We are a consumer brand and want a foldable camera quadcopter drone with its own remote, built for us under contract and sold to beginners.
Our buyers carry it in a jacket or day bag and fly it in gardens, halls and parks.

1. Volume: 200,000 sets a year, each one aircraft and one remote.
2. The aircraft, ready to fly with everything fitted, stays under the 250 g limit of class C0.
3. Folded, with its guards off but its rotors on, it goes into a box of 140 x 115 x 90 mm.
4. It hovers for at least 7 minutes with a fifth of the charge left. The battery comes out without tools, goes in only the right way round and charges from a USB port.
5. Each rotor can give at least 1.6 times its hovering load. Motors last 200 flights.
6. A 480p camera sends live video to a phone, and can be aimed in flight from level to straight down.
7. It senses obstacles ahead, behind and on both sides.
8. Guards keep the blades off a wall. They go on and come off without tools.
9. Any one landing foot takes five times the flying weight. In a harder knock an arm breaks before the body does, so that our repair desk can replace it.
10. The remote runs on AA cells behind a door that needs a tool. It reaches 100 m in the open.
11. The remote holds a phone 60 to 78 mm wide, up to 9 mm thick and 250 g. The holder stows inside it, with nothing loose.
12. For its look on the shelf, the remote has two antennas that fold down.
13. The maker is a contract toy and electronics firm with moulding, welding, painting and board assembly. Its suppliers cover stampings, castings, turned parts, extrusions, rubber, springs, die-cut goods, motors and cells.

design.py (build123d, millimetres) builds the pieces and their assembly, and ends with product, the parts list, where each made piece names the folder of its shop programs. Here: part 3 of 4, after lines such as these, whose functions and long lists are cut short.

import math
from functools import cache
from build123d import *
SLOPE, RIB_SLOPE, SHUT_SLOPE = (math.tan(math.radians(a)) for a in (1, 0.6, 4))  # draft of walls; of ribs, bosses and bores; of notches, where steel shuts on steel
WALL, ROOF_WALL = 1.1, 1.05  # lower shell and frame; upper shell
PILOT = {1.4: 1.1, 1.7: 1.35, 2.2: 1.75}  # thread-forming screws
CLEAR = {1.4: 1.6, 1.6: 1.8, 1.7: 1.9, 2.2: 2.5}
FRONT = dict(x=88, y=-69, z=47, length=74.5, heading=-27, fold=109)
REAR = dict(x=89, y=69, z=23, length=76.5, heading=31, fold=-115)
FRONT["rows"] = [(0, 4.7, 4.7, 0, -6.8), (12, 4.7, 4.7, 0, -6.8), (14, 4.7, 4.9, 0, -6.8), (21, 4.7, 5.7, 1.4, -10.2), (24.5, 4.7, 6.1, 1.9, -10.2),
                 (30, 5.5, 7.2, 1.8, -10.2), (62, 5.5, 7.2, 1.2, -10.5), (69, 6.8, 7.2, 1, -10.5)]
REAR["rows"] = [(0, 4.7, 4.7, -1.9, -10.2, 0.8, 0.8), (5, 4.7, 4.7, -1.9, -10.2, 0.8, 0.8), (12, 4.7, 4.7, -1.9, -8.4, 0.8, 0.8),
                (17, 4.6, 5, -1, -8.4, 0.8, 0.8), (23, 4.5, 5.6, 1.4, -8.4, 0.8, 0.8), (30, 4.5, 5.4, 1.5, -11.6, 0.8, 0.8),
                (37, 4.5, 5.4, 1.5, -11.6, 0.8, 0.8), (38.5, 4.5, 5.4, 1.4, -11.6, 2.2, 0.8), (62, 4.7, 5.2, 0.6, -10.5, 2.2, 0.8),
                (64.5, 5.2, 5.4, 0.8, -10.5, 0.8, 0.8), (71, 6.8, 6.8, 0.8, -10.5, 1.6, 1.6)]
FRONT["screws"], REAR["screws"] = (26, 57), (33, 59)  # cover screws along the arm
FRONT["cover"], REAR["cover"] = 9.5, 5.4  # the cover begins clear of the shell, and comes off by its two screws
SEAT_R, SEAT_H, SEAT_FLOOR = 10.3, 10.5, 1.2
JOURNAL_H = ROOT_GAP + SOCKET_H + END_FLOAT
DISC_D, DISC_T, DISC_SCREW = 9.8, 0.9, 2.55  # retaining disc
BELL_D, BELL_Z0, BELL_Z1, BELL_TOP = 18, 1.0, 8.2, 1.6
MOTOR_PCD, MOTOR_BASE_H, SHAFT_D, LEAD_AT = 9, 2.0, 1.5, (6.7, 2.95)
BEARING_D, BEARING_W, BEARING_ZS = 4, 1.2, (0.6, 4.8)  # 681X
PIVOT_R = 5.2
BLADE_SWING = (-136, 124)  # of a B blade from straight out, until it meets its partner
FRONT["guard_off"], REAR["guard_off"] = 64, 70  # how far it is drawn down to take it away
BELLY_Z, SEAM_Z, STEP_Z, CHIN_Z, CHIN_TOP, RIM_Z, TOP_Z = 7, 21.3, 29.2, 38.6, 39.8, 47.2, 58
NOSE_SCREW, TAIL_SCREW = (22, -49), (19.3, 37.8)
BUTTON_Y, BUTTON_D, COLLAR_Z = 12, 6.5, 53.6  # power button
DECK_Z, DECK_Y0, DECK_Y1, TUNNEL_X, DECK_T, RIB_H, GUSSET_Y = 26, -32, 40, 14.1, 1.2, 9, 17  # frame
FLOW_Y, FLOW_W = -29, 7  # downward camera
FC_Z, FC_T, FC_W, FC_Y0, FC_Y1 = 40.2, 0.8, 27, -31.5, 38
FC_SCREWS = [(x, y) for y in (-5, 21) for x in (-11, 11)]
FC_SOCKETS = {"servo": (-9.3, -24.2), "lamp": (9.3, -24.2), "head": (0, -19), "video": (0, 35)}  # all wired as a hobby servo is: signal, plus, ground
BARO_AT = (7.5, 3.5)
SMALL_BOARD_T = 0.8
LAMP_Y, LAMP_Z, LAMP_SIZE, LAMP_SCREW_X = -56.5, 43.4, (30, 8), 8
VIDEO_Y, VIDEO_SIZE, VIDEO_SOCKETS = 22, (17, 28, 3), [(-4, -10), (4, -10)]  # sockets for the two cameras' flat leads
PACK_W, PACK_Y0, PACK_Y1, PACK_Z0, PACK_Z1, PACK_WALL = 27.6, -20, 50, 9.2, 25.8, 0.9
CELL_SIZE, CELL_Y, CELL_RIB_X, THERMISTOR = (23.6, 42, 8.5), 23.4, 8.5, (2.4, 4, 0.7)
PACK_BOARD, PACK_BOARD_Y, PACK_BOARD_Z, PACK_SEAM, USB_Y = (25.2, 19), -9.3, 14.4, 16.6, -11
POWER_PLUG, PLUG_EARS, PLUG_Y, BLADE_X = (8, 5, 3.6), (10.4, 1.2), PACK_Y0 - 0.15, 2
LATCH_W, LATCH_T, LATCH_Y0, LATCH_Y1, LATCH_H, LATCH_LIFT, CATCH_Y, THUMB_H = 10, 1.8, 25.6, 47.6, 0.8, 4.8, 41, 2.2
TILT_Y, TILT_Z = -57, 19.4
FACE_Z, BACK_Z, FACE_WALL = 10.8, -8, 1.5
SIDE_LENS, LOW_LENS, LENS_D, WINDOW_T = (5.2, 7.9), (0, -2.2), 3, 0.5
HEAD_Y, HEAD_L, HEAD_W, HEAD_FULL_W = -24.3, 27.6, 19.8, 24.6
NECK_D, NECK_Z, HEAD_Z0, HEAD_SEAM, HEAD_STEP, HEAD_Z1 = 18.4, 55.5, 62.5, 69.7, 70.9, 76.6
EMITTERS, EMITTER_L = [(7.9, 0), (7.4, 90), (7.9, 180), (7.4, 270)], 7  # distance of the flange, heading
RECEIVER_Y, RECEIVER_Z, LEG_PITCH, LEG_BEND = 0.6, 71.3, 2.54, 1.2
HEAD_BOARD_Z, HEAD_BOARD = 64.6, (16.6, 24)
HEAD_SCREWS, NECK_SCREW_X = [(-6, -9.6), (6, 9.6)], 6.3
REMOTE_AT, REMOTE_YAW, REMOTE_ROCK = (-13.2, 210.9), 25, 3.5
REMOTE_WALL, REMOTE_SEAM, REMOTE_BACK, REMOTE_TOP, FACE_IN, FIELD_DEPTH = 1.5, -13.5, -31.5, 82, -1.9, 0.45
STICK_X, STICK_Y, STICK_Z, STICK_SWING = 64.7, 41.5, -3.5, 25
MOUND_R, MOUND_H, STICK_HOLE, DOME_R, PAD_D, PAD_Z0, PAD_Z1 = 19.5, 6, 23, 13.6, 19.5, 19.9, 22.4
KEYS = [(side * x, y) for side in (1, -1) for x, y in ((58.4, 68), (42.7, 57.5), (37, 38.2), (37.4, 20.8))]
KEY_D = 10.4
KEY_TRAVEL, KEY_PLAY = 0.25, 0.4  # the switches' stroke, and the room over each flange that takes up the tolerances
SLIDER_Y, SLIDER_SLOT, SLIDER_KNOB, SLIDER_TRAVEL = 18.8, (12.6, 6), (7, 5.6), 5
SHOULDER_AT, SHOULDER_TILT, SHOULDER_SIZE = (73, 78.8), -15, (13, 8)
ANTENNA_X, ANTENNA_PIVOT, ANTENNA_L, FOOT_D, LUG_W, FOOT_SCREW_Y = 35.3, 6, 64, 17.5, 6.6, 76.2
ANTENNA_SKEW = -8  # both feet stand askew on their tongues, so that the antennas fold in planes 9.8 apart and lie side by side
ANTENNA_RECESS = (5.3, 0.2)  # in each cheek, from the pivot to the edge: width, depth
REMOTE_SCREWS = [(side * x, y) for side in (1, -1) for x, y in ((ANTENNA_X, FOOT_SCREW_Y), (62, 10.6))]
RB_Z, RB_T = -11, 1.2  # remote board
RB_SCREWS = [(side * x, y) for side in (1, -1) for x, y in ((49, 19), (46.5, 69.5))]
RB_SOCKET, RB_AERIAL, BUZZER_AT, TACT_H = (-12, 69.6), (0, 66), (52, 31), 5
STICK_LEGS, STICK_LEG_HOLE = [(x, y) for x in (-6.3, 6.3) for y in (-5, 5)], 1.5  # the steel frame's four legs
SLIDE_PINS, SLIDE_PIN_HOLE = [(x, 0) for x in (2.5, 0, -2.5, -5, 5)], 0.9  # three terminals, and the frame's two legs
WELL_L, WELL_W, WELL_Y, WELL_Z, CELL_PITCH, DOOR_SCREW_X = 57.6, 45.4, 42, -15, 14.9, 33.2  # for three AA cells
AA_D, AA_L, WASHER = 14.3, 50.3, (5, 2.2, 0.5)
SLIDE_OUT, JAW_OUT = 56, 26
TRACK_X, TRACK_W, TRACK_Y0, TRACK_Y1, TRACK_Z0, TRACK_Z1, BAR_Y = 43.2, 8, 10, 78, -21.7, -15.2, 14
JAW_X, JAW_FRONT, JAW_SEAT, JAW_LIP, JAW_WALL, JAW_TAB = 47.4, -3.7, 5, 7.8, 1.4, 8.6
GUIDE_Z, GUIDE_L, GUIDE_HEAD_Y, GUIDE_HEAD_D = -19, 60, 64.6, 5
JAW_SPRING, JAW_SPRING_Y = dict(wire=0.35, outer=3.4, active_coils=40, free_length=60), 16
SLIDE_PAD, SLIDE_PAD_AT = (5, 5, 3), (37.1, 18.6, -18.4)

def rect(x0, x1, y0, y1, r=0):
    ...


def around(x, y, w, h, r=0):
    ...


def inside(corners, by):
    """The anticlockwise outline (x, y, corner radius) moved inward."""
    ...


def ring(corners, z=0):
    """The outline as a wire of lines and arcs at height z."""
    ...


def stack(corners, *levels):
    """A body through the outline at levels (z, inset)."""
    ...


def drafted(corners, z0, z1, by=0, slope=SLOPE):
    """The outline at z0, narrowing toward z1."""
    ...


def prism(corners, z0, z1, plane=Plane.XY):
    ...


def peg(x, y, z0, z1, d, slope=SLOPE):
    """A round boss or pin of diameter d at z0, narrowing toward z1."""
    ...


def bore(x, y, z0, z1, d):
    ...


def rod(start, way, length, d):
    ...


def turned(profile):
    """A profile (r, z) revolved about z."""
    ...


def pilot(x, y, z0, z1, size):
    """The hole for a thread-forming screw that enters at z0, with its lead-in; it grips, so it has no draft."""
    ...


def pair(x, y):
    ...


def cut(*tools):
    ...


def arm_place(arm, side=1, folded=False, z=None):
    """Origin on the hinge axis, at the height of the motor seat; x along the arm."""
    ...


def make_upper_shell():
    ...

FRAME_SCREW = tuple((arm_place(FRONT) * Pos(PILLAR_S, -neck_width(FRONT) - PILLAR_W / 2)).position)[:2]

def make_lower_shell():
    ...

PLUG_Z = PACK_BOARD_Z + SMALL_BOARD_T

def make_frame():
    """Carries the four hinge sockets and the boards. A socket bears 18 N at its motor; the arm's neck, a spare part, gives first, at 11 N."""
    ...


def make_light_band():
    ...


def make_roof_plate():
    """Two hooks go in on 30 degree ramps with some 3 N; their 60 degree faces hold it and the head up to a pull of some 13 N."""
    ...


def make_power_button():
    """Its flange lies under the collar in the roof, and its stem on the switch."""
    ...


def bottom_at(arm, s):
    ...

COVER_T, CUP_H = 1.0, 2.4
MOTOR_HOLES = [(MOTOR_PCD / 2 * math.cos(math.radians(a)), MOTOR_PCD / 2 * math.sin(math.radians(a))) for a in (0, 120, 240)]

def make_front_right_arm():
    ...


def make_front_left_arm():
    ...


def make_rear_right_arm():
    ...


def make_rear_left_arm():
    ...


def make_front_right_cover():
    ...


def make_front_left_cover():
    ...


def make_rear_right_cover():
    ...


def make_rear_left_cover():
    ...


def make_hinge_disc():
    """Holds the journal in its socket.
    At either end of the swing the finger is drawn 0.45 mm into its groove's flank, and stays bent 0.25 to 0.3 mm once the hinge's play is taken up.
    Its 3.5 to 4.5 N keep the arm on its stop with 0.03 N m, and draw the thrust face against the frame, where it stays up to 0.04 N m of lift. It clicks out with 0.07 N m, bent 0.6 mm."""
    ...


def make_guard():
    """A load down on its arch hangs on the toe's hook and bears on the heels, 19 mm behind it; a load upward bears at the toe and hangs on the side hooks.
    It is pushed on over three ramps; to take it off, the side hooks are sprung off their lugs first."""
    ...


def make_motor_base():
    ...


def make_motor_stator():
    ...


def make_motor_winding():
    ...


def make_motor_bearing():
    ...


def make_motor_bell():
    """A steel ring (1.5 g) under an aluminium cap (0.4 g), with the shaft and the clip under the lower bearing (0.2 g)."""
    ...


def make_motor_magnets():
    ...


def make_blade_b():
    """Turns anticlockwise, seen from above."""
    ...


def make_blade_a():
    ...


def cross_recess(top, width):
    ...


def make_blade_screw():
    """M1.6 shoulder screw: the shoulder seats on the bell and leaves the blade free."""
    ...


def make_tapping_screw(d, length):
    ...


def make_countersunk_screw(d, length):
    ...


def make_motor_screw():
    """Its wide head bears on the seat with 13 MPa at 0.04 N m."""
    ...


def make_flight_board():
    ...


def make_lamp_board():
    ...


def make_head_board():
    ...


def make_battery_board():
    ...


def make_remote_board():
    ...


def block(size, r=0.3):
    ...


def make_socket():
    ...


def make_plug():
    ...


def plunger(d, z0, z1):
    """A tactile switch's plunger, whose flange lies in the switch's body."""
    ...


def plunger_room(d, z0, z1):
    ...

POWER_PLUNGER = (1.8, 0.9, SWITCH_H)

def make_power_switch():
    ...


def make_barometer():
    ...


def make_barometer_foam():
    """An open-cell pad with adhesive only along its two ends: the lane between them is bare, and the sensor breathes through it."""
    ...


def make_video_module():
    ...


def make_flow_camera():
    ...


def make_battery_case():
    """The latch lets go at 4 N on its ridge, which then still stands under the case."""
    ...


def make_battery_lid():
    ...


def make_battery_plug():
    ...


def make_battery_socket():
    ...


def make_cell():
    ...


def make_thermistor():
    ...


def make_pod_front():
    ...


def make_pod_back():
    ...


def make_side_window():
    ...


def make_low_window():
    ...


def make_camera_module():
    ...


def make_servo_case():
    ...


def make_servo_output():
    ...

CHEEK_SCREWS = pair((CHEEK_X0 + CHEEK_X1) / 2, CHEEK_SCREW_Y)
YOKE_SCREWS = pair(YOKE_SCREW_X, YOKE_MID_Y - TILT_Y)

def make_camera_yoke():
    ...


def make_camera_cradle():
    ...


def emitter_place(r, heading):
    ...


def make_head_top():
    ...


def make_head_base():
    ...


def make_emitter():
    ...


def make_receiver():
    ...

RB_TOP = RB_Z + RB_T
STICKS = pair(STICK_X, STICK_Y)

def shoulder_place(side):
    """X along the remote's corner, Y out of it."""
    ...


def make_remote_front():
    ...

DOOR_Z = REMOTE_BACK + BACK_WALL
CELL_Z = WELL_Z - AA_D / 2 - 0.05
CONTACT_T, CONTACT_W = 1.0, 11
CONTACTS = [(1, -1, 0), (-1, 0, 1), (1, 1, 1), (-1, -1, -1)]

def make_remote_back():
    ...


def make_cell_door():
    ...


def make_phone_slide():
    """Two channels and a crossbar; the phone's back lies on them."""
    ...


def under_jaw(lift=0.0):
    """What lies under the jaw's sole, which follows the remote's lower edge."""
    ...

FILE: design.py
def make_phone_jaw():
    """Z runs up into the remote, Y toward its back. The phone's edge stands on ribs between two lips."""
    front, slot, back, boss = -JAW_FRONT, -TRACK_Z1, -TRACK_Z0, TRACK_X - 2.8
    with BuildPart() as jaw:
        add(drafted(rect(-JAW_X, JAW_X, front, back), 0, TRACK_Y0, -0.03, RIB_SLOPE))
        add(drafted(rect(-JAW_TAB, JAW_TAB, back - 3, -DOOR_Z - 1, 1.5), 0, JAW_LIP))
        cut(under_jaw(), prism(rect(-60, 60, 0, slot), JAW_LIP, 12), prism(rect(-boss, boss, 0, 40), JAW_LIP, 12))
        cut(drafted(rect(-60, 60, front + 1.3, slot + 0.08), 12, JAW_SEAT, slope=RIB_SLOPE))
        pockets = [rect(x0, x1, front + 1.4, slot - 0.05) for x0, x1 in ((-36, -13), (-11.8, 11.8), (13, 36))] + [rect(-boss, boss, slot + 1.3, 40)]
        cut(*(drafted(plan, JAW_LIP, 0, slope=RIB_SLOPE) - under_jaw(JAW_WALL) for plan in pockets))
        cut(*(pilot(x, y, TRACK_Y0, GUIDE_HEAD_Y - GUIDE_L - 0.6, 2.2) for x, y in pair(TRACK_X, -GUIDE_Z)))
    return jaw.part


def make_guide_screw():
    r = GUIDE_HEAD_D / 2
    with BuildPart() as screw:
        add(turned([(0, -GUIDE_L), (0.55, -GUIDE_L), (1.1, 0.66 - GUIDE_L), (1.1, 0), (r, 0), (r, 0.8), (r - 0.9, 1.5), (0, 1.5)]))
        cut(*cross_recess(1.5, 2.2))
    return screw.part


def make_jaw_spring():
    """0.135 N/mm: the pair clamps a 72 mm phone with 8 N."""
    r = JAW_SPRING["outer"] / 2
    with BuildPart() as spring:
        Cylinder(r, GUIDE_HEAD_Y - JAW_SPRING_Y, align=(Align.CENTER, Align.CENTER, Align.MIN))
        Hole(r - JAW_SPRING["wire"])
    return spring.part


def make_slide_pad():
    """Squeezed by 30%, the pair holds the phone slide wherever it is left."""
    return block(SLIDE_PAD, 0.5)


def make_aa_cell():
    with BuildPart() as cell:
        add(turned([(0, 0), (6.75, 0), (AA_D / 2, 0.5), (AA_D / 2, 48.6), (6.75, 49.1), (2.55, 49.1), (2.55, AA_L), (0, AA_L)]))
    return cell.part


PIP_H = 0.6
SPRING_H = WELL_L - AA_L - 2 * CONTACT_T - PIP_H + 0.3


def contact(poles):
    """A plate with a pip for a cell's plus or a conical spring for its minus; a single one has a solder tag."""
    span = (len(poles) - 1) * CELL_PITCH
    with BuildPart() as plate:
        add(prism(around(0, 0, 2 * (WELL_Z - CELL_Z), span + CONTACT_W), 0, CONTACT_T))
        for k, pole in enumerate(poles):
            profile = [(0, 0), (2, 0), (1.5, PIP_H), (0, PIP_H)] if pole == "+" else [(3.4, 0), (3.9, 0), (2.4, SPRING_H), (1.9, SPRING_H)]
            add(turned(profile).moved(Pos(0, k * CELL_PITCH - span / 2, CONTACT_T)))
        if len(poles) == 1:
            add(prism(rect(0, WELL_Z - CELL_Z + 2.2, -1.5, 1.5), 0.2, 0.6))
    return plate.part


def make_key():
    r, under = KEY_D / 2, FACE_IN - KEY_PLAY
    with BuildPart() as key:
        with BuildSketch(Plane.XZ):
            add(Face(ring([(0, RB_TOP + TACT_H, 0), (1.1, RB_TOP + TACT_H, 0), (1.2, 0.5, 0), (r - 1.2, 0.05, 0), (r - 1.1, under - 1, 0), (r + 1, under - 1, 0), (r + 0.98, under, 0), (r, under, 0),
                           (r - 0.06, 1.1, 0.8), (2, 1.7, 10), (0, 1.7, 0)])))
        revolve(axis=Axis.Z)
    return key.part

KEY_PLUNGER = (3.5, 2, TACT_H)


def make_tact_switch():
    with BuildPart() as switch:
        add(block((6, 6, 3.5)))
        cut(*plunger_room(*KEY_PLUNGER))
    return switch.part


FINGER_Z, FINGER_REACH = 0.75, 5.2  # from the seam and from the skin to the shoulder key's switch
SHOULDER, SHOULDER_FLANGE = around(0, 0, *SHOULDER_SIZE, 1.5), -REMOTE_WALL - KEY_PLAY


def make_shoulder_key():
    """Z stands out of the remote, Y toward its back."""
    under = SHOULDER_FLANGE
    with BuildPart() as key:
        add(stack(SHOULDER, (under - 1.2, 0), (1.6, 0.08), (2.4, 0.8)))
        add(prism(rect(-SHOULDER_SIZE[0] / 2 - 0.8, SHOULDER_SIZE[0] / 2 + 0.8, -SHOULDER_SIZE[1] / 2 - 0.8, 0.5, 0.6), under - 1.2, under))
        cut(drafted(SHOULDER, under - 2, 1.2, 1.2))
        add(drafted(around(0, -FINGER_Z, 3, 1.7), 1.5, -FINGER_REACH))
    return key.part


SHOULDER_PLUNGER = (2, -FINGER_REACH - 2.4, -FINGER_REACH)


def make_shoulder_switch():
    """In the axes of its key, on the back of the board, with its plunger in line with the key."""
    with BuildPart() as switch:
        add(prism(rect(-3, 3, REMOTE_SEAM - RB_Z, REMOTE_SEAM - RB_Z + 3.5), -FINGER_REACH - 4.6, -FINGER_REACH - 1.1))
        cut(*(room.moved(Pos(0, -FINGER_Z)) for room in plunger_room(*SHOULDER_PLUNGER)))
    return switch.part


SLIDE_SWITCH = (11, 4.4, 4.8)


def make_slider():
    under = FACE_IN - 0.3
    with BuildPart() as slider:
        add(prism(around(0, 0, *SLIDER_KNOB), under, 0.9))
        add(prism(around(0, 0, SLIDER_KNOB[0] + 2 * SLIDER_TRAVEL + 1, SLIDER_KNOB[1] + 2.4, 1), under - 1.2, under))
        with BuildSketch(Plane.XY.offset(-0.5)):  # four ribs crush on the lever; the shell keeps the skirt captive
            Rectangle(2.3, 2.3)
            with PolarLocations(1.45, 4):
                Rectangle(1, 0.6, mode=Mode.SUBTRACT)
        extrude(amount=-4, mode=Mode.SUBTRACT)
        cut(*(prism(around(x, 0, 0.6, 8), 0.6, 1) for x in (-2.1, -0.7, 0.7, 2.1)))
    return slider.part


def make_slide_switch():
    with BuildPart() as switch:
        add(block(SLIDE_SWITCH))
        cut(prism(around(0, 0, SLIDER_TRAVEL + 2, 2.1), 2, 6))
        add([prism(around(x, y, 0.4, 0.6), -RB_T - 0.8, 0) for x, y in SLIDE_PINS])
    return switch.part


def make_switch_lever():
    return block((2, 2, -0.5 - RB_TOP - 2.03), 0)


def make_stick_base():
    """Two-axis potentiometer with its centring spring, about its pivot."""
    foot = RB_TOP - STICK_Z
    with BuildPart() as base:
        add([prism(around(0, 0, 13.2, 13.2, 0.6), foot, 3), prism(around(8, 0, 3, 9), foot, 2.4), prism(around(0, -8, 9, 3), foot, 2.4)])
        add([prism(around(x, y, 0.5, 1.2), foot - RB_T - 0.8, foot) for x, y in STICK_LEGS])
        cut(prism(around(0, 0, 8.6, 11), -4.6, 4), rod((-6, 0, 0), (1, 0, 0), 12, 2.06))
    return base.part


def make_stick_gimbal():
    with BuildPart() as gimbal:
        add([prism(around(0, 0, 8.5, 6.4), -1.7, 1.7), rod((-5.95, 0, 0), (1, 0, 0), 11.9, 2)])
        cut(prism(around(0, 0, 6, 3.4), -2, 2), rod((0, -4, 0), (0, 1, 0), 8, 1.66))
    return gimbal.part


def make_stick_lever():
    with BuildPart() as lever:
        add([bore(0, 0, -1.4, 15, 3.04), rod((0, -3.1, 0), (0, 1, 0), 6.2, 1.6)])
    return lever.part


STEM_D, DOME_RIM = 6.4, 1.9


def make_stick_cap():
    """Dome, stem and ribbed thumb pad, about the stick's pivot."""
    r = PAD_D / 2
    with BuildPart() as cap:
        Sphere(DOME_R)
        Sphere(DOME_R - 1.3, mode=Mode.SUBTRACT)
        split(bisect_by=Plane.XY.offset(DOME_RIM))
        add(peg(0, 0, DOME_R - 1.1, 8.5, 5.6))
        add(turned([(0, DOME_R - 1.2), (STEM_D / 2, DOME_R - 1.2), (STEM_D / 2, PAD_Z0 - 0.4), (r, PAD_Z0), (r - 0.05, PAD_Z1 - 1.4), (r - 2.2, PAD_Z1),
                    (4.4, PAD_Z1 - 0.3), (4, PAD_Z1 - 0.1), (0, PAD_Z1 - 0.4)]))
        with Locations((0, 0, PAD_Z1)), PolarLocations(7.6, 24):
            Box(5, 0.6, 1.0, mode=Mode.SUBTRACT)
        with Locations((0, 0, PAD_Z1 - 0.1)), PolarLocations(3.1, 16):  # ring of pips
            Box(0.6, 0.6, 0.4)
        with BuildSketch():  # six ribs crush on the lever; the shell keeps the dome captive
            Circle(1.65)
            with PolarLocations(1.975, 6):
                Rectangle(1, 0.6, mode=Mode.SUBTRACT)
        extrude(amount=15, mode=Mode.SUBTRACT)
        cut(peg(0, 0, 14, PAD_Z1 - 2, 2.5))
    return cap.part


FOOT_H, ANTENNA_WEB, ANTENNA_HALF = 1.6, 4.2, 4.6
ANTENNA_DEPTH = ANTENNA_PIVOT - FOOT_H
TONGUE_HOLE = 3


def foot_holes():
    """The pilot for the pivot screw, and the way for the shell's screw, which is wide enough for it to pass askew."""
    return [rod((0, -LUG_W / 2 - 0.2, ANTENNA_PIVOT), (0, 1, 0), 40, PILOT[1.7]), rod((0, -2, FOOT_SCREW_Y - REMOTE_TOP), (0, 1, 0), 40, TONGUE_HOLE)]


def make_antenna_foot():
    """Z stands out of the remote, and Y runs along the pivot; the tongue lies in the remote's seam."""
    r = FOOT_D / 2
    with BuildPart() as foot:
        add(turned([(0, 0), (r, 0), (r - 0.03, FOOT_H - 0.4), (r - 1.3, FOOT_H - 0.4), (r - 1.5, FOOT_H), (0, FOOT_H)]))
        add(prism([(-3, 1, 0), (3, 1, 0), (2.86, ANTENNA_PIVOT + 2.8, 2.7), (-2.86, ANTENNA_PIVOT + 2.8, 2.7)], -4, 4, Plane.XZ) & drafted(around(0, 0, 10, LUG_W), 0.5, 12, slope=RIB_SLOPE))
        add(drafted(around(0, 0, 9, 3.06), 0.2, FOOT_SCREW_Y - REMOTE_TOP - 2.8, slope=RIB_SLOPE).moved(Rot(0, 0, -ANTENNA_SKEW)))
        cut(*foot_holes())
    return foot.part


ANTENNA_PLAN = [(-ANTENNA_DEPTH, -ANTENNA_HALF, 0), (12, -ANTENNA_HALF, 0), (ANTENNA_L, -3.9, 2), (ANTENNA_L, 3.9, 2), (12, ANTENNA_HALF, 0), (-ANTENNA_DEPTH, ANTENNA_HALF, 0)]
ANTENNA_SIDE = [(-ANTENNA_DEPTH - 0.01, -6, 0), (ANTENNA_L + 1, -6, 0), (ANTENNA_L + 1, -0.9, 0), (30, -1, 20), (11, ANTENNA_DEPTH, 15), (-ANTENNA_DEPTH - 0.01, ANTENNA_DEPTH, ANTENNA_DEPTH - 0.1)]


def antenna_channel(wall, slope=RIB_SLOPE):
    """Open at the root, where it takes the foot's lug."""
    plan = [(x - 3 * (x < 0), y, r) for x, y, r in inside(ANTENNA_PLAN, wall + 0.15 - ANTENNA_DEPTH * (slope - RIB_SLOPE))]
    return drafted(plan, ANTENNA_DEPTH + 1, wall - ANTENNA_WEB, slope=slope)


def antenna_hole():
    return rod((0, -ANTENNA_HALF - 0.2, 0), (0, 1, 0), 40, CLEAR[1.7])


def make_antenna():
    """A channel along X from its pivot; it holds no wire."""
    with BuildPart() as antenna:
        add(drafted(ANTENNA_PLAN, ANTENNA_DEPTH + 0.5, -ANTENNA_WEB, slope=RIB_SLOPE))
        add(prism(ANTENNA_SIDE, -6, 6, Plane.XZ), mode=Mode.INTERSECT)
        r, depth = ANTENNA_RECESS[0] / 2, ANTENNA_RECESS[1]
        recess = prism([(-r - 0.1, -6, 0), (r + 0.1, -6, 0), (r, r, r - 0.1), (-r, r, r - 0.1)], -6, 6, Plane.XZ)
        cut(antenna_channel(1.1), antenna_hole(), recess - drafted(ANTENNA_PLAN, ANTENNA_DEPTH + 0.5, -7, depth, RIB_SLOPE))
    return antenna.part


def make_wave_washer():
    """Its screw sets it from 0.7 to 0.5 high, and it presses the antenna's cheek on the lug with 8 N."""
    outer, inner, height = WASHER
    with BuildPart() as washer:
        Cylinder(outer / 2, height, align=(Align.CENTER, Align.CENTER, Align.MIN))
        Hole(inner / 2)
    return washer.part


# ---------------------------------------------------------------- places
CORNERS = {"front right": (FRONT, 1), "front left": (FRONT, -1), "rear right": (REAR, 1), "rear left": (REAR, -1)}
ROTOR_POSE = {"front right": (46, (-13, 3)), "front left": (79, (-7, -4)), "rear right": (-49, (2, 4)), "rear left": (9, (6, 11))}
A_ROTORS, B_ROTORS = ("front right", "rear left"), ("front left", "rear right")
ANTENNA_LEAN = {1: 7, -1: 0}
DOWN = Rot(180, 0, 0)
ARM = {name: arm_place(arm, side) for name, (arm, side) in CORNERS.items()}
MOTOR = {name: ARM[name] * Pos(arm["length"], 0) for name, (arm, _) in CORNERS.items()}
ROTOR = {name: Pos(MOTOR[name].position) * Rot(0, 0, ROTOR_POSE[name][0]) for name in CORNERS}
PIVOT = {name: [ROTOR[name] * Rot(0, 0, 180 * k) * Pos(PIVOT_R, 0, BELL_Z1) * Rot(0, 0, swing) for k, swing in enumerate(ROTOR_POSE[name][1])] for name in CORNERS}
DISC = {name: ARM[name] * Pos(0, 0, arm["rows"][0][3] + JOURNAL_H) for name, (arm, _) in CORNERS.items()}
TILT = Pos(0, TILT_Y, TILT_Z)
CAMERA = TILT * Rot(90, 0, 0)
HEAD = Pos(0, HEAD_Y)
FC_TOP = FC_Z + FC_T
HANDSET = Pos(*REMOTE_AT) * Rot(0, 0, REMOTE_YAW) * Rot(90, 0, 0) * Rot(0, 0, REMOTE_ROCK)
STICK = [HANDSET * Pos(x, y, STICK_Z) for x, y in STICKS]
FOOT = {side: HANDSET * Pos(side * ANTENNA_X, REMOTE_TOP, REMOTE_SEAM) * Rot(-90, 0, 0) * Rot(0, 0, ANTENNA_SKEW) for side in (1, -1)}
ANTENNA = {side: FOOT[side] * Pos(0, 0, ANTENNA_PIVOT) * Rot(0, 0, 90 - 90 * side) * Rot(0, -90 - ANTENNA_LEAN[side], 0) for side in (1, -1)}
ANTENNA_SEATS = [place * Pos(0, ANTENNA_HALF - ANTENNA_RECESS[1] - 0.04, ANTENNA_PIVOT) * Rot(-90, 0, 0) for place in FOOT.values()]
SHOULDERS = [HANDSET * shoulder_place(side) * Rot(-90, 0, 0) for side in (1, -1)]
SLIDER = HANDSET * Pos(SLIDER_TRAVEL / 2, SLIDER_Y)
JAW = HANDSET * Rot(-90, 0, 0)
GUIDES = [JAW * Pos(x, y) for x, y in pair(TRACK_X, -GUIDE_Z)]
SOCKETS = [*(Pos(x, y, FC_TOP) * Rot(0, 0, 180 * (y > 0)) for x, y in FC_SOCKETS.values()), HANDSET * Pos(*RB_SOCKET, RB_Z) * Rot(0, 180, 0)]
THERMISTOR_AT = (-7.8, CELL_Y - CELL_SIZE[1] / 2 + 8, PACK_BOARD_Z + CELL_SIZE[2])


def contact_place(side, first, last):
    flip = Rot(0, -90, 0) if side > 0 else Rot(0, 90, 0) * Rot(0, 0, 180 * (first == last))
    return HANDSET * Pos(side * WELL_L / 2, WELL_Y + (first + last) * CELL_PITCH / 2, CELL_Z) * flip


def aa_place(row):
    way = -1 if row == 0 else 1
    return HANDSET * Pos(way * (WELL_L / 2 - CONTACT_T - PIP_H - AA_L), WELL_Y + row * CELL_PITCH, CELL_Z) * Rot(0, way * 90, 0)


def at(place, *point):
    return [round(v, 3) for v in (place * Pos(*point or (0, 0, 0))).position]


def way(place, *direction):
    return [round(v, 5) for v in (place * Pos(*direction)).position - place.position]


if __name__ == "__main__":
    home = Location()
    screw_1_4x4, screw_1_4x6, screw_1_7x6, screw_1_7x16, screw_2_2x6, screw_2_2x10 = (
        make_tapping_screw(*size) for size in ((1.4, 4), (1.4, 6), (1.7, 6), (1.7, 16), (2.2, 6), (2.2, 10)))
    nose_screw, door_screw = make_countersunk_screw(1.7, 6), make_countersunk_screw(2.2, 6.5)
    base, stator, winding, bearing, bell, magnets = make_motor_base(), make_motor_stator(), make_motor_winding(), make_motor_bearing(), make_motor_bell(), make_motor_magnets()
    disc, guard, blade_a, blade_b, blade_screw, motor_screw = make_hinge_disc(), make_guard(), make_blade_a(), make_blade_b(), make_blade_screw(), make_motor_screw()
    socket, plug, side_window, emitter = make_socket(), make_plug(), make_side_window(), make_emitter()
    key, tact, shoulder_key, shoulder_switch, aa_cell, bridge = make_key(), make_tact_switch(), make_shoulder_key(), make_shoulder_switch(), make_aa_cell(), contact("+-")
    key_plunger, shoulder_plunger = plunger(*KEY_PLUNGER), plunger(*SHOULDER_PLUNGER)
    stick_base, gimbal, stick_lever, cap = make_stick_base(), make_stick_gimbal(), make_stick_lever(), make_stick_cap()
    foot, antenna, washer, screw_1_7x9 = make_antenna_foot(), make_antenna(), make_wave_washer(), make_tapping_screw(1.7, 9)
    guide_screw, jaw_spring, slide_pad = make_guide_screw(), make_jaw_spring(), make_slide_pad()
    assembly = Compound(children=[
        home * make_lower_shell(),  # Lower shell-1
        home * make_frame(),  # Frame-1
        home * make_upper_shell(),  # Upper shell-1
        home * make_light_band(),  # Light band-1
        home * make_roof_plate(),  # Roof plate-1
        Pos(0, BUTTON_Y) * make_power_button(),  # Power button-1
        *[Pos(x, y, CHIN_Z) * DOWN * nose_screw for x, y in pair(*NOSE_SCREW)],  # Nose screw
        *[Pos(x, y, SEAM_Z - 1.4) * DOWN * screw_1_7x6 for x, y in pair(*TAIL_SCREW)],  # Tail screw
        *[Pos(x, y, RIM_Z + DECK_T) * screw_1_7x6 for x, y in pair(*FRAME_SCREW)],  # Frame screw
        ARM["front right"] * make_front_right_arm(),  # Front right arm-1
        ARM["front left"] * make_front_left_arm(),  # Front left arm-1
        ARM["rear right"] * make_rear_right_arm(),  # Rear right arm-1
        ARM["rear left"] * make_rear_left_arm(),  # Rear left arm-1
        ARM["front right"] * make_front_right_cover(),  # Front right cover-1
        ARM["front left"] * make_front_left_cover(),  # Front left cover-1
        ARM["rear right"] * make_rear_right_cover(),  # Rear right cover-1
        ARM["rear left"] * make_rear_left_cover(),  # Rear left cover-1
        *[ARM[name] * Pos(s, 0, bottom_at(arm, s) + CUP_H - 1) * DOWN * screw_1_4x4 for name, (arm, _) in CORNERS.items() for s in arm["screws"]],  # Cover screw
        *[place * disc for place in DISC.values()],  # Hinge disc
        *[place * Pos(0, t, DISC_T) * screw_1_4x4 for place in DISC.values() for t in (DISC_SCREW, -DISC_SCREW)],  # Disc screw
        *[place * base for place in MOTOR.values()],  # Motor base
        *[place * stator for place in MOTOR.values()],  # Motor stator
        *[place * winding for place in MOTOR.values()],  # Motor winding
        *[place * Pos(0, 0, z) * bearing for place in MOTOR.values() for z in BEARING_ZS],  # Motor bearing
        *[place * bell for place in ROTOR.values()],  # Motor bell
        *[place * magnets for place in ROTOR.values()],  # Motor magnets
        *[place * Pos(x, y, -SEAT_FLOOR) * DOWN * motor_screw for place in MOTOR.values() for x, y in MOTOR_HOLES],  # Motor screw
        *[place * Pos(0, 0, 0.05) * blade_a for name in A_ROTORS for place in PIVOT[name]],  # Blade A
        *[place * Pos(0, 0, 0.05) * blade_b for name in B_ROTORS for place in PIVOT[name]],  # Blade B
        *[place * blade_screw for name in CORNERS for place in PIVOT[name]],  # Blade screw
        *[place * guard for place in MOTOR.values()],  # Guard
        Pos(0, 0, FC_Z) * make_flight_board(),  # Flight board-1
        *[Pos(x, y, FC_TOP) * screw_1_4x4 for x, y in FC_SCREWS],  # Board screw
        *[place * socket for place in SOCKETS],  # Socket
        *[place * plug for place in SOCKETS],  # Plug
        Pos(0, BUTTON_Y, FC_TOP) * make_power_switch(),  # Power switch-1
        Pos(0, BUTTON_Y, FC_TOP) * plunger(*POWER_PLUNGER),  # Power plunger-1
        Pos(*BARO_AT, FC_TOP) * make_barometer(),  # Barometer-1
        Pos(*BARO_AT, FC_TOP) * make_barometer_foam(),  # Barometer foam-1
        Pos(0, VIDEO_Y, DECK_Z + WALL) * make_video_module(),  # Video module-1
        Pos(0, FLOW_Y, BELLY_Z + WALL) * make_flow_camera(),  # Flow camera-1
        Pos(0, LAMP_Y, LAMP_Z) * make_lamp_board(),  # Lamp board-1
        *[Pos(x, y, LAMP_Z + SMALL_BOARD_T) * screw_1_4x4 for x, y in pair(LAMP_SCREW_X, LAMP_Y)],  # Board screw
        Pos(0, PLUG_Y, PLUG_Z) * make_battery_plug(),  # Battery plug-1
        home * make_battery_case(),  # Battery case-1
        home * make_battery_lid(),  # Battery lid-1
        Pos(0, PACK_BOARD_Y, PACK_BOARD_Z) * make_battery_board(),  # Battery board-1
        Pos(0, PACK_Y0, PLUG_Z) * make_battery_socket(),  # Battery socket-1
        Pos(0, CELL_Y, PACK_BOARD_Z) * make_cell(),  # Pouch cell-1
        Pos(THERMISTOR_AT) * make_thermistor(),  # Thermistor-1
        TILT * make_camera_yoke(),  # Camera yoke-1
        TILT * make_camera_cradle(),  # Camera cradle-1
        *[TILT * Pos(x, y, 1.2) * screw_1_4x4 for x, y in CHEEK_SCREWS],  # Cheek screw
        *[TILT * Pos(x, y, -WALL) * DOWN * screw_1_7x16 for x, y in YOKE_SCREWS],  # Yoke screw
        CAMERA * make_pod_front(),  # Pod front-1
        CAMERA * make_pod_back(),  # Pod back-1
        CAMERA * Pos(0, 0, FACE_Z - WINDOW_T - 0.05) * side_window,  # Side window-1
        CAMERA * Pos(0, 0, FACE_Z - 0.05) * Rot(0, 180, 0) * side_window,  # Side window-2
        CAMERA * Pos(0, 0, FACE_Z - WINDOW_T - 0.05) * make_low_window(),  # Low window-1
        CAMERA * Pos(-SIDE_LENS[0], SIDE_LENS[1]) * make_camera_module(),  # Camera module-1
        CAMERA * make_servo_case(),  # Servo case-1
        CAMERA * make_servo_output(),  # Servo output-1
        HEAD * make_head_base(),  # Head base-1
        HEAD * make_head_top(),  # Head top-1
        HEAD * Pos(0, 0, HEAD_BOARD_Z) * make_head_board(),  # Head board-1
        *[HEAD * emitter_place(*e) * emitter for e in EMITTERS],  # Emitter
        HEAD * Pos(0, RECEIVER_Y, RECEIVER_Z) * make_receiver(),  # Receiver-1
        *[HEAD * Pos(x, y, HEAD_Z0) * DOWN * screw_1_4x6 for x, y in HEAD_SCREWS],  # Head screw
        *[HEAD * Pos(x, y, NECK_Z - WALL) * DOWN * screw_1_4x4 for x, y in pair(NECK_SCREW_X, 0)],  # Neck screw
        HANDSET * make_remote_front(),  # Remote front-1
        HANDSET * make_remote_back(),  # Remote back-1
        HANDSET * make_cell_door(),  # Cell door-1
        HANDSET * Pos(0, 0, RB_Z) * make_remote_board(),  # Remote board-1
        *[HANDSET * Pos(x, y, RB_Z) * DOWN * screw_2_2x6 for x, y in RB_SCREWS],  # Remote board screw
        *[HANDSET * Pos(x, y, REMOTE_SEAM - 3) * DOWN * screw_2_2x10 for x, y in REMOTE_SCREWS],  # Remote screw
        *[HANDSET * Pos(x, y, REMOTE_BACK) * DOWN * door_screw for x, y in pair(DOOR_SCREW_X - 0.8, WELL_Y)],  # Door screw
        *[HANDSET * Pos(x, y) * key for x, y in KEYS],  # Key
        *[HANDSET * Pos(x, y, RB_TOP) * tact for x, y in KEYS],  # Key switch
        *[HANDSET * Pos(x, y, RB_TOP) * key_plunger for x, y in KEYS],  # Key plunger
        *[place * shoulder_key for place in SHOULDERS],  # Shoulder key
        *[place * shoulder_switch for place in SHOULDERS],  # Shoulder switch
        *[place * Pos(0, -FINGER_Z) * shoulder_plunger for place in SHOULDERS],  # Shoulder plunger
        SLIDER * make_slider(),  # Slider-1
        HANDSET * Pos(0, SLIDER_Y, RB_TOP) * make_slide_switch(),  # Slide switch-1
        SLIDER * Pos(0, 0, RB_TOP + 2.03) * make_switch_lever(),  # Switch lever-1
        *[place * stick_base for place in STICK],  # Stick base
        *[place * gimbal for place in STICK],  # Stick gimbal
        *[place * stick_lever for place in STICK],  # Stick lever
        *[place * cap for place in STICK],  # Stick cap
        *[place * foot for place in FOOT.values()],  # Antenna foot
        *[place * antenna for place in ANTENNA.values()],  # Antenna
        *[place * washer for place in ANTENNA_SEATS],  # Antenna washer
        *[place * Pos(0, 0, WASHER[2]) * screw_1_7x9 for place in ANTENNA_SEATS],  # Antenna screw
        *[contact_place(*c) * bridge for c in CONTACTS[:2]],  # Bridge contact
        contact_place(*CONTACTS[2]) * contact("+"),  # Plus contact-1
        contact_place(*CONTACTS[3]) * contact("-"),  # Minus contact-1
        *[aa_place(row) * aa_cell for row in (-1, 0, 1)],  # AA cell
        HANDSET * make_phone_slide(),  # Phone slide-1
        JAW * make_phone_jaw(),  # Phone jaw-1
        *[place * Pos(0, 0, GUIDE_HEAD_Y) * guide_screw for place in GUIDES],  # Guide screw
        *[place * Pos(0, 0, JAW_SPRING_Y) * jaw_spring for place in GUIDES],  # Jaw spring
        *[HANDSET * Pos(side * SLIDE_PAD_AT[0], *SLIDE_PAD_AT[1:]) * Rot(0, side * 90, 0) * slide_pad for side in (1, -1)],  # Slide pad
    ])

    # ------------------------------------------------------------ pieces
    GREY, BLACK, UP, UNDER = "#c4c5c8 plastic", "#1c1c1d plastic", [0, 0, 1], [0, 0, -1]

    def made(name, material="ABS", finish=GREY, **more):
        return {name: {"folder": name.lower().replace(" ", "_"), "material": material, "finish": finish, **more}}

    def bought(name, what, material, finish, grams, **more):
        return {name: {"bought": what, "material": material, "finish": finish, "grams": grams, **more}}

    def tapped(x, y, z0, z1, male=False):
        return {"male": male, "d": 1.6, "pitch": 0.35, "from": [x, y, z0], "to": [x, y, z1]}

    def forming(d, pitch, length):
        return [{"male": True, "d": d, "pitch": -pitch, "from": [0, 0, -0.4 * d], "to": [0, 0, -length]}]

    def copies(name, first, last=None):
        return [f"{name}-{k}" for k in range(first, (last or first) + 1)]

    OUTRUNNER = "brushless outrunner motor 1503, 4000 KV, 3.7 V, 3 A"
    SERVO = "digital micro servo 1.7 g, 3.7 V, 200:1 gears with potentiometer"
    JOYSTICK = "two-axis joystick potentiometer 10k, spring centred, with four frame legs"
    SLIDE = "slide switch SPDT 0.5 A, 5 mm travel with detent"
    TACT, SMALL_TACT, SIDE_TACT = (f"tactile switch {size}, 50 mA, spring return 1.6 N" for size in ("6 x 6 x 5", "4.7 x 3.5 x 2.1", "6 x 3.5 right-angle with two anchor legs"))
    pieces = {}
    for name in ("Lower shell", "Frame", "Upper shell", "Roof plate", "Power button", "Battery case", "Battery lid", "Camera yoke", "Camera cradle",
                 *(f"{corner.capitalize()} {part}" for corner in CORNERS for part in ("arm", "cover"))):
        pieces |= made(name)
    for name in ("Pod front", "Pod back", "Head base", "Head top", "Remote front", "Remote back", "Cell door", "Key", "Shoulder key", "Slider", "Stick cap", "Antenna foot", "Antenna",
                 "Phone slide", "Phone jaw"):
        pieces |= made(name, finish=BLACK)
    for name in ("Flight board", "Lamp board", "Head board", "Battery board", "Remote board"):
        pieces |= made(name, "FR4", "green")
    for name, size in (("Tail", "1.7x6"), ("Frame", "1.7x6"), ("Cover", "1.4x4"), ("Disc", "1.4x4"), ("Board", "1.4x4"), ("Cheek", "1.4x4"), ("Yoke", "1.7x16"),
                       ("Head", "1.4x6"), ("Neck", "1.4x4"), ("Remote board", "2.2x6"), ("Remote", "2.2x10"), ("Antenna", "1.7x9")):
        pieces[f"{name} screw"] = {"bought": f"TAPPING {size}"}

    for entry in (
        made("Light band", "PC", "#d6d8dc plastic"),
        made("Hinge disc", "acetal (POM)", "white plastic", flexible=True),  # only its finger bends
        made("Guard", "PP", BLACK, flexible=True),  # its clip spreads to go on, and its rails give under a knock; otherwise it keeps its shape
        made("Blade A", "PA6", "#a39a8c plastic"),
        made("Blade B", "PA6", "#a39a8c plastic"),
        made("Side window", "PC", "#2e2f31 plastic"),
        made("Low window", "PC", "#2e2f31 plastic"),
        made("Barometer foam", "foam", "dark grey foam"),
        made("Slide pad", "foam", "dark grey foam"),
        made("Jaw spring", "spring steel", "steel"),
        bought("Motor base", OUTRUNNER, "aluminium", "black paint", 0.7, threads=[tapped(x, y, 0, MOTOR_BASE_H) for x, y in MOTOR_HOLES]),
        bought("Motor stator", OUTRUNNER, "steel", "dark grey paint", 1.55),
        bought("Motor winding", OUTRUNNER, "copper", "copper", 0.8),
        bought("Motor bearing", OUTRUNNER, "steel", "steel", 0.08),
        bought("Motor bell", OUTRUNNER, "steel", "nickel", 2.1, threads=[tapped(x, 0, BELL_Z1, BELL_Z1 - BELL_TOP) for x in (PIVOT_R, -PIVOT_R)]),
        bought("Motor magnets", OUTRUNNER, "steel", "nickel", 0.6),
        # A dry nylon patch locks it; liquid thread lock would craze the ABS seat
        bought("Motor screw", "wafer-head screw M1.6 x 3, head 4, cross recess, with nylon patch", "steel", "nickel", 0.11, threads=[tapped(0, 0, 0, -3, True)]),
        bought("Guide screw", "washer-head thread-forming screw 2.2 x 60, plain shank, cross recess", "steel", "nickel", 1.9,
               threads=[{"male": True, "d": 2.2, "pitch": -0.8, "from": [0, 0, 6 - GUIDE_L], "to": [0, 0, -GUIDE_L]}]),
        bought("Nose screw", "countersunk thread-forming screw 1.7 x 6, cross recess", "steel", "nickel", 0.1, threads=forming(1.7, 0.6, 6)),
        bought("Door screw", "countersunk tapping screw ISO 7050 ST2.2 x 6.5", "steel", "nickel", 0.18, threads=forming(2.2, 0.8, 6.5)),
        bought("Blade screw", "cross-head shoulder screw M1.6, shoulder 2.2 x 3.9, with thread-lock patch", "steel", "nickel", 0.2, threads=[tapped(0, 0, 0, -BELL_TOP, True)]),  # a pivot: it must not clamp
        bought("Socket", "board socket 1.25 mm pitch, 3 poles, keyed, 1 A", "PA6", "white plastic", 0.06),
        bought("Plug", "wire plug 1.25 mm pitch, 3 poles, keyed, 1 A", "PA6", "white plastic", 0.05),
        bought("Power switch", SMALL_TACT, "PA6", "steel", 0.05),
        bought("Power plunger", SMALL_TACT, "PA6", BLACK, 0.005),
        bought("Barometer", "barometric sensor BMP280", "steel", "steel", 0.01),
        bought("Video module", "Wi-Fi video module 2.4 GHz, 3.7 V 0.7 W", "FR4", "#1d4f8c plastic", 1.6),
        bought("Flow camera", "optical flow camera module 7 x 7, 3.3 V", "PC", BLACK, 0.3),
        bought("Camera module", "CMOS camera module 480p 7 x 7, 3.3 V", "PC", "#4a4d55 plastic", 0.35),
        bought("Servo case", SERVO, "ABS", "#20407a plastic", 1.6),
        bought("Servo output", SERVO, "acetal (POM)", "white plastic", 0.1),
        bought("Battery plug", "blade plug with mounting ears, 2 poles, 15 A", "PA6", BLACK, 0.35),
        bought("Battery socket", "blade socket, 2 poles, 15 A", "PA6", BLACK, 0.35),
        bought("Pouch cell", "lithium polymer cell 8.5 x 24 x 42, 3.7 V 750 mAh, 25 C (19 A)", "aluminium", "aluminium", 17),
        bought("Thermistor", "film NTC thermistor 10k, on two leads", "PC", "#c07820 plastic", 0.03),
        bought("Emitter", "infrared LED 5 mm flat top, 940 nm, 1.3 V 0.02 W, legs formed", "PC", "#0b0b10 plastic", 0.25),
        bought("Receiver", "infrared receiver 38 kHz in a 5 mm dome, three legs at 1.5 mm, 3.3 V 0.002 W", "PC", "#0b0b10 plastic", 0.25),
        bought("Key switch", TACT, "PA6", "steel", 0.22),
        bought("Key plunger", TACT, "PA6", BLACK, 0.03),
        bought("Shoulder switch", SIDE_TACT, "PA6", "steel", 0.14),
        bought("Shoulder plunger", SIDE_TACT, "PA6", BLACK, 0.01),
        bought("Slide switch", SLIDE, "steel", "steel", 0.6),
        bought("Switch lever", SLIDE, "acetal (POM)", BLACK, 0.05),
        bought("Stick base", JOYSTICK, "steel", "steel", 3.5),
        bought("Stick gimbal", JOYSTICK, "acetal (POM)", "white plastic", 0.2),
        bought("Stick lever", JOYSTICK, "acetal (POM)", BLACK, 0.5),
        bought("Bridge contact", "AA battery contact, double, with coil spring", "spring steel", "nickel", 1.0, flexible=True),
        bought("Plus contact", "AA battery contact, plus, with solder tag", "spring steel", "nickel", 0.4),
        bought("Minus contact", "AA battery contact, minus, with coil spring and solder tag", "spring steel", "nickel", 0.6, flexible=True),
        bought("Antenna washer", "wave spring washer 2.2 x 5 x 0.1, FREE 0.7, 40 N/mm", "spring steel", "steel", 0.02),
        {"AA cell": {"bought": "CELL AA", "grams": 23}},
    ):
        pieces |= entry

    # ------------------------------------------------------------ the four arms
    bodies, joints, joins, stops, drives, presses, arm_groups, blade_steps = {"body": []}, [], [], [], [], [], [], []
    stowed = {}  # rotors and blades turned back along their arms
    for n, (name, (arm, side)) in enumerate(CORNERS.items(), 1):
        beam, cover = f"{name.capitalize()} arm-1", f"{name.capitalize()} cover-1"
        fixed = [f"Motor base-{n}", f"Motor stator-{n}", f"Motor winding-{n}", *copies("Motor bearing", 2 * n - 1, 2 * n)]
        turning = [f"Motor bell-{n}", f"Motor magnets-{n}"]
        motor_screws, cover_screws = copies("Motor screw", 3 * n - 2, 3 * n), copies("Cover screw", 2 * n - 1, 2 * n)
        disc_screws, pins = copies("Disc screw", 2 * n - 1, 2 * n), copies("Blade screw", 2 * n - 1, 2 * n)
        hand, rotors = ("Blade A", A_ROTORS) if name in A_ROTORS else ("Blade B", B_ROTORS)
        pair_of_blades = copies(hand, 2 * rotors.index(name) + 1, 2 * rotors.index(name) + 2)
        bodies |= {f"{name} arm": [beam, cover, f"Hinge disc-{n}", *fixed, *motor_screws, *cover_screws, *disc_screws], f"{name} rotor": turning + pins, f"{name} guard": [f"Guard-{n}"]}
        heading = arm["heading"] if side > 0 else 180 - arm["heading"]
        stowed[name] = {f"{name} rotor": (heading + 90 - side * 18 * (arm is REAR) - ROTOR_POSE[name][0]) % 360}
        joints += [
            {"name": f"{name} fold", "type": "hinge", "on": "body", "moves": f"{name} arm", "at": at(ARM[name]), "axis": [0, 0, side * math.copysign(1, arm["fold"])],
             "range": [0, abs(arm["fold"])], "holds_by": [f"Hinge disc-{n}", "Frame-1"]},
            {"name": f"{name} rotor", "type": "hinge", "on": f"{name} arm", "moves": f"{name} rotor", "at": at(MOTOR[name]), "axis": UP},
            {"name": f"{name} guard", "type": "slide", "on": f"{name} arm", "moves": f"{name} guard", "at": at(MOTOR[name]), "axis": UNDER, "range": [0, arm["guard_off"]], "loose": True}]
        for k, (blade, swing) in enumerate(zip(pair_of_blades, ROTOR_POSE[name][1])):
            bodies[f"{name} blade {k + 1}"] = [blade]
            joints.append({"name": f"{name} blade {k + 1}", "type": "hinge", "on": f"{name} rotor", "moves": f"{name} blade {k + 1}", "at": at(PIVOT[name][k]), "axis": UP,
                           "range": sorted((-end if name in A_ROTORS else end) - swing for end in BLADE_SWING), "holds_by": "load"})  # the spin flings it out
            stowed[name][f"{name} blade {k + 1}"] = (90, -90)[k] - swing
        stops += [{"joint": f"{name} fold", "at": end, "between": [beam, "Lower shell-1"]} for end in (0, abs(arm["fold"]))]
        presses += [[f"Hinge disc-{n}", "Frame-1"], [f"Guard-{n}", beam]]
        drives.append({"joint": f"{name} rotor", "by": [fixed[1], turning[0]], "rated": 0.0045, "peak": 0.0065, "speed": 56400})  # 2.4 mN m an ampere; 9,400 rpm under load
        arm_groups.append({"group": name, "steps": [{"put": [beam]}, {"put": fixed + turning, "from": UP, "travel": 15}, {"put": motor_screws, "from": UNDER, "travel": 18},
                                                    {"put": [cover], "from": UNDER, "travel": 15}, {"put": cover_screws, "from": UNDER, "travel": 10}]})
        blade_steps += [{"put": pair_of_blades, "from": UP, "travel": 10}, {"put": pins, "from": UP, "travel": 12}]
    for joint in joints:  # the rear arms fold first, and pass under the front ones
        if joint["name"].endswith("fold"):
            name = joint["name"].removesuffix(" fold")
            rear = name.replace("front", "rear")
            joint["after"] = stowed[name] | (stowed[rear] | {f"{rear} fold": abs(REAR["fold"])} if name != rear else {})

    # ------------------------------------------------------------ camera and remote
    windows = ["Side window-1", "Side window-2", "Low window-1"]
    bodies["camera"] = ["Pod front-1", "Pod back-1", *windows, "Camera module-1", "Servo case-1"]
    joints.append({"name": "camera tilt", "type": "hinge", "on": "body", "moves": "camera", "at": at(TILT), "axis": [1, 0, 0], "range": [0, 90]})
    drives.append({"joint": "camera tilt", "by": ["Servo output-1", "Servo case-1"], "rated": 0.005, "peak": 0.012, "speed": 60})
    ACROSS, OUT, FACE, BACK = way(HANDSET, 1, 0, 0), way(HANDSET, 0, 1, 0), way(HANDSET, 0, 0, 1), way(HANDSET, 0, 0, -1)
    for n, (hand, side) in enumerate((("right", 1), ("left", -1)), 1):
        bodies |= {f"{hand} gimbal": [f"Stick gimbal-{n}"], f"{hand} stick": [f"Stick lever-{n}", f"Stick cap-{n}"], f"{hand} antenna": [f"Antenna-{n}"]}
        swing, lean = [-STICK_SWING, STICK_SWING], ANTENNA_LEAN[side]
        joints += [
            {"name": f"{hand} stick up", "type": "hinge", "on": "body", "moves": f"{hand} gimbal", "at": at(STICK[n - 1]), "axis": way(HANDSET, -1, 0, 0), "range": swing,
             "holds_by": [f"Stick base-{n}", f"Stick gimbal-{n}"]},
            {"name": f"{hand} stick across", "type": "hinge", "on": f"{hand} gimbal", "moves": f"{hand} stick", "at": at(STICK[n - 1]), "axis": OUT, "range": swing,
             "holds_by": [f"Stick gimbal-{n}", f"Stick lever-{n}"]},
            {"name": f"{hand} antenna", "type": "hinge", "on": "body", "moves": f"{hand} antenna", "at": at(ANTENNA[side]), "axis": way(FOOT[side], 0, -side, 0), "range": [-lean, 90 - lean],
             "holds_by": [f"Antenna washer-{n}", f"Antenna-{n}"]}]
        stops += [{"joint": f"{hand} antenna", "at": end, "between": [f"Antenna-{n}", f"Antenna foot-{n}"]} for end in (-lean, 90 - lean)]
        joins.append([f"Stick cap-{n}", f"Stick lever-{n}", "press"])
    bodies["slider"] = ["Slider-1", "Switch lever-1"]
    joints.append({"name": "power slider", "type": "slide", "on": "body", "moves": "slider", "at": at(SLIDER), "axis": ACROSS, "range": [-SLIDER_TRAVEL, 0],
                   "holds_by": ["Slide switch-1", "Switch lever-1"]})
    stops += [{"joint": "power slider", "at": end, "between": ["Switch lever-1", "Slide switch-1"]} for end in (-SLIDER_TRAVEL, 0)]
    bodies |= {"phone slide": ["Phone slide-1", *copies("Jaw spring", 1, 2)], "phone jaw": ["Phone jaw-1", *copies("Guide screw", 1, 2)]}
    DOWNWARD = way(HANDSET, 0, -1, 0)
    joints += [{"name": "phone slide", "type": "slide", "on": "body", "moves": "phone slide", "at": at(HANDSET, 0, BAR_Y, GUIDE_Z), "axis": DOWNWARD, "range": [0, SLIDE_OUT],
                "holds_by": ["Slide pad-1", "Phone slide-1"], "lifted": True},
               {"name": "phone jaw", "type": "slide", "on": "phone slide", "moves": "phone jaw", "at": at(HANDSET, 0, TRACK_Y0, GUIDE_Z), "axis": DOWNWARD, "range": [0, JAW_OUT], "lifted": True}]
    stops += [{"joint": "phone slide", "at": end, "between": ["Phone slide-1", "Remote back-1"]} for end in (0, SLIDE_OUT)]
    stops += [{"joint": "phone jaw", "at": end, "between": [part, "Phone slide-1"]} for end, part in ((0, "Phone jaw-1"), (JAW_OUT, "Guide screw-1"))]
    springs = [{"copy": f"Jaw spring-{n}", "from": ["phone slide", at(place, 0, 0, JAW_SPRING_Y)], "to": ["phone jaw", at(place, 0, 0, GUIDE_HEAD_Y)]} for n, place in enumerate(GUIDES, 1)]
    buttons = [("power button", "Power button-1", "Power", 1, Pos(0, BUTTON_Y, FC_TOP))]
    buttons += [(f"key {n}", f"Key-{n}", "Key", n, HANDSET * Pos(x, y)) for n, (x, y) in enumerate(KEYS, 1)]
    buttons += [(f"shoulder key {n}", f"Shoulder key-{n}", "Shoulder", n, place) for n, place in enumerate(SHOULDERS, 1)]
    for name, button, kind, n, place in buttons:
        switch, pin = f"{kind} switch-{n}", f"{kind} plunger-{n}"
        bodies[name] = [button, pin]  # the button only lies on its plunger, captive under the shell; they move as one
        joints.append({"name": name, "type": "slide", "on": "body", "moves": name, "at": at(place), "axis": way(place, 0, 0, -1), "range": [0, KEY_TRAVEL], "holds_by": [switch, pin]})
        stops += [{"joint": name, "at": end, "between": [pin, switch]} for end in (0, KEY_TRAVEL)]

    # ------------------------------------------------------------ battery: a thumb lifts its latch, and it slides out at the tail
    bodies["battery"] = ["Battery case-1", "Battery lid-1", "Battery board-1", "Battery socket-1", "Pouch cell-1", "Thermistor-1"]
    limbs = [{"name": "battery latch", "of": "Battery case-1", "box": [[-LATCH_W / 2 - 0.5, LATCH_Y0, PACK_Z0 - THUMB_H - 0.5], [LATCH_W / 2 + 0.5, LATCH_Y1 + 0.5, PACK_Z0 + 2]],
              "at": [0, LATCH_Y0, PACK_Z0 + LATCH_T / 2], "axis": [1, 0, 0], "range": [0, LATCH_LIFT]}]
    joints.append({"name": "battery", "type": "slide", "on": "body", "moves": "battery", "at": [0, PACK_Y0, PACK_SEAM], "axis": [0, 1, 0], "range": [0, PACK_Y1 - PACK_Y0],
                   "comes_out": True, "after": {"battery latch": LATCH_LIFT}})
    stops += [{"joint": "battery", "at": 0, "between": ["Battery case-1", "Lower shell-1"]}, {"joint": "battery latch", "at": LATCH_LIFT, "between": ["battery latch", "Battery lid-1"]}]

    sockets, plugs, emitters = copies("Socket", 1, len(FC_SOCKETS)), copies("Plug", 1, len(FC_SOCKETS)), copies("Emitter", 1, 4)
    head_plug, key_switches, shoulder_switches = plugs[list(FC_SOCKETS).index("head")], copies("Key switch", 1, 8), copies("Shoulder switch", 1, 2)
    cell_socket, cell_plug, pads = f"Socket-{len(SOCKETS)}", f"Plug-{len(SOCKETS)}", copies("Slide pad", 1, 2)
    contacts, cells = [*copies("Bridge contact", 1, 2), "Plus contact-1", "Minus contact-1"], copies("AA cell", 1, 3)
    joins += [[part, "Flight board-1", "solder"] for part in (*sockets, "Power switch-1", "Barometer-1")]
    joins += [[plug, socket, "press"] for plug, socket in zip([*plugs, cell_plug], [*sockets, cell_socket])]  # a friction lock that a hand pulls apart
    joins += [[part, "Head board-1", "solder"] for part in (*emitters, "Receiver-1")]
    joins += [[part, "Remote board-1", "solder"] for part in (*key_switches, *shoulder_switches, "Slide switch-1", "Stick base-1", "Stick base-2", cell_socket)]
    joins += [[part, "Remote back-1", "press"] for part in contacts]  # their barbs bite into the grooves
    joins += [[part, "Pod front-1", "glue"] for part in (*windows, "Camera module-1", "Pod back-1")]
    joins += [[pad, "Remote back-1", "glue"] for pad in pads]
    # Foam, video module, cell and thermistor sit on adhesive tape, a dab of glue only keeps the battery plug from lifting, and the battery's weld is ultrasonic
    joins += [["Barometer foam-1", "Flight board-1", "glue"], ["Video module-1", "Frame-1", "glue"], ["Flow camera-1", "Lower shell-1", "glue"], ["Battery plug-1", "Lower shell-1", "glue"],
              ["Battery socket-1", "Battery board-1", "solder"], ["Pouch cell-1", "Battery case-1", "glue"], ["Thermistor-1", "Pouch cell-1", "glue"], ["Battery lid-1", "Battery case-1", "weld"],
              ["Roof plate-1", "Upper shell-1", "snap"], ["Slider-1", "Switch lever-1", "press"]]

    # ------------------------------------------------------------ order of assembly
    def put(names, side=None, travel=12):
        names = [names] if isinstance(names, str) else names
        return {"put": names, "from": side, "travel": travel} if side else {"put": names}

    def group(name, *steps):
        return {"group": name, "steps": list(steps)}

    AHEAD, BEHIND, PIVOT_WAY = [0, -1, 0], [0, 1, 0], way(FOOT[1], 0, 1, 0)
    # The motors come with bare tinned leads, which pass the seat and the journal; they and the battery plug's two leads are soldered from above once the flight board
    # is screwed in. The cell is soldered in the open case. All other leads between groups end in plugs. Laying a lead has no step of its own
    order = [
        *arm_groups,
        group("flight board", put("Flight board-1"), put([*sockets, "Barometer-1"], UP), put(["Power switch-1", "Power plunger-1"], UP), put("Barometer foam-1", UP)),
        group("chassis", put("Frame-1"), *(put(f"@{name}", UNDER, 30) for name in CORNERS), put(copies("Hinge disc", 1, 4), UP), put(copies("Disc screw", 1, 8), UP)),
        group("camera pod", put("Pod front-1"), put(windows, AHEAD), put("Camera module-1", BEHIND, 15), put(["Servo case-1", "Servo output-1"], BEHIND), put("Pod back-1", BEHIND)),
        group("camera", put("Camera cradle-1"), put("@camera pod", UP, 25), put("Camera yoke-1", UP, 20), put(copies("Cheek screw", 1, 2), UP, 15)),
        group("head board", put("Head board-1"), put([*emitters, "Receiver-1"], UP, 20)),
        group("head", put("Head base-1"), put("@head board", UP), put("Head top-1", UP, 20), put(copies("Head screw", 1, 2), UNDER, 15),
              put("Roof plate-1", UNDER), put(copies("Neck screw", 1, 2), UNDER)),
        group("battery board", put("Battery board-1"), put("Battery socket-1", UP)),
        group("battery", put("Battery case-1"), put("@battery board", UP), put("Pouch cell-1", UP), put("Thermistor-1", UP), put("Battery lid-1", UP, 15)),
        group("remote board", put("Remote board-1"), put(key_switches + copies("Key plunger", 1, 8), FACE), put(shoulder_switches + copies("Shoulder plunger", 1, 2), BACK), put(cell_socket, BACK),
              put(["Slide switch-1", "Switch lever-1"], FACE),
              *(put([f"Stick base-{n}", f"Stick gimbal-{n}", f"Stick lever-{n}"], FACE) for n in (1, 2)), put(copies("Stick cap", 1, 2), FACE, 20), put("Slider-1", FACE)),
        *(group(f"antenna {n}", put(f"Antenna foot-{n}"), put(f"Antenna-{n}", OUT, 15), put(f"Antenna washer-{n}", PIVOT_WAY), put(f"Antenna screw-{n}", PIVOT_WAY)) for n in (1, 2)),
        group("phone holder", put("Phone slide-1"), put(copies("Jaw spring", 1, 2), BACK), put("Phone jaw-1", DOWNWARD), put(copies("Guide screw", 1, 2), OUT, 75)),
        group("remote back", put("Remote back-1"), put(contacts, BACK, 22), put(pads, FACE), put("@phone holder", FACE, 20)),
        group("remote", put("Remote front-1"), put(copies("Key", 1, 8), BACK, 20), put(copies("Shoulder key", 1, 2), BACK, 15), put("@remote board", BACK, 40),
              put(copies("Remote board screw", 1, 4), BACK),
              put("@antenna 1", BACK), put("@antenna 2", BACK), put(cell_plug, BACK), put("@remote back", BACK, 20), put(copies("Remote screw", 1, 4), BACK, 30),
              put(cells, BACK, 20), put("Cell door-1", BACK), put(copies("Door screw", 1, 2), BACK)),
        group("hull", put("Lower shell-1"), put(["Flow camera-1", "Battery plug-1", "Lamp board-1"], UP, 42), put(copies("Board screw", 5, 6), UP),
              put("@camera", UNDER, 30), put(copies("Yoke screw", 1, 2), UNDER, 30), put("Light band-1", UP),
              put("@chassis", UP, 50), put(copies("Frame screw", 1, 2), UP), put("Video module-1", UP, 25), put("@flight board", UP, 20), put(copies("Board screw", 1, 4), UP),
              put([plug for plug in plugs if plug != head_plug], UP)),
        # The upper shell lies on its back in a nest: the button drops into its collar and hangs on its flange, and the hull comes down over it
        put("Upper shell-1"), put("Power button-1", UNDER, 40), put("@hull", UNDER, 40), put(copies("Nose screw", 1, 2) + copies("Tail screw", 1, 2), UNDER, 30),
        put(head_plug, UP, 20), put("@head", UP, 15), put("@battery", BEHIND, 75),
        *blade_steps, put(copies("Guard", 1, 4), UNDER, FRONT["guard_off"]), put("@remote", UP, 100)]
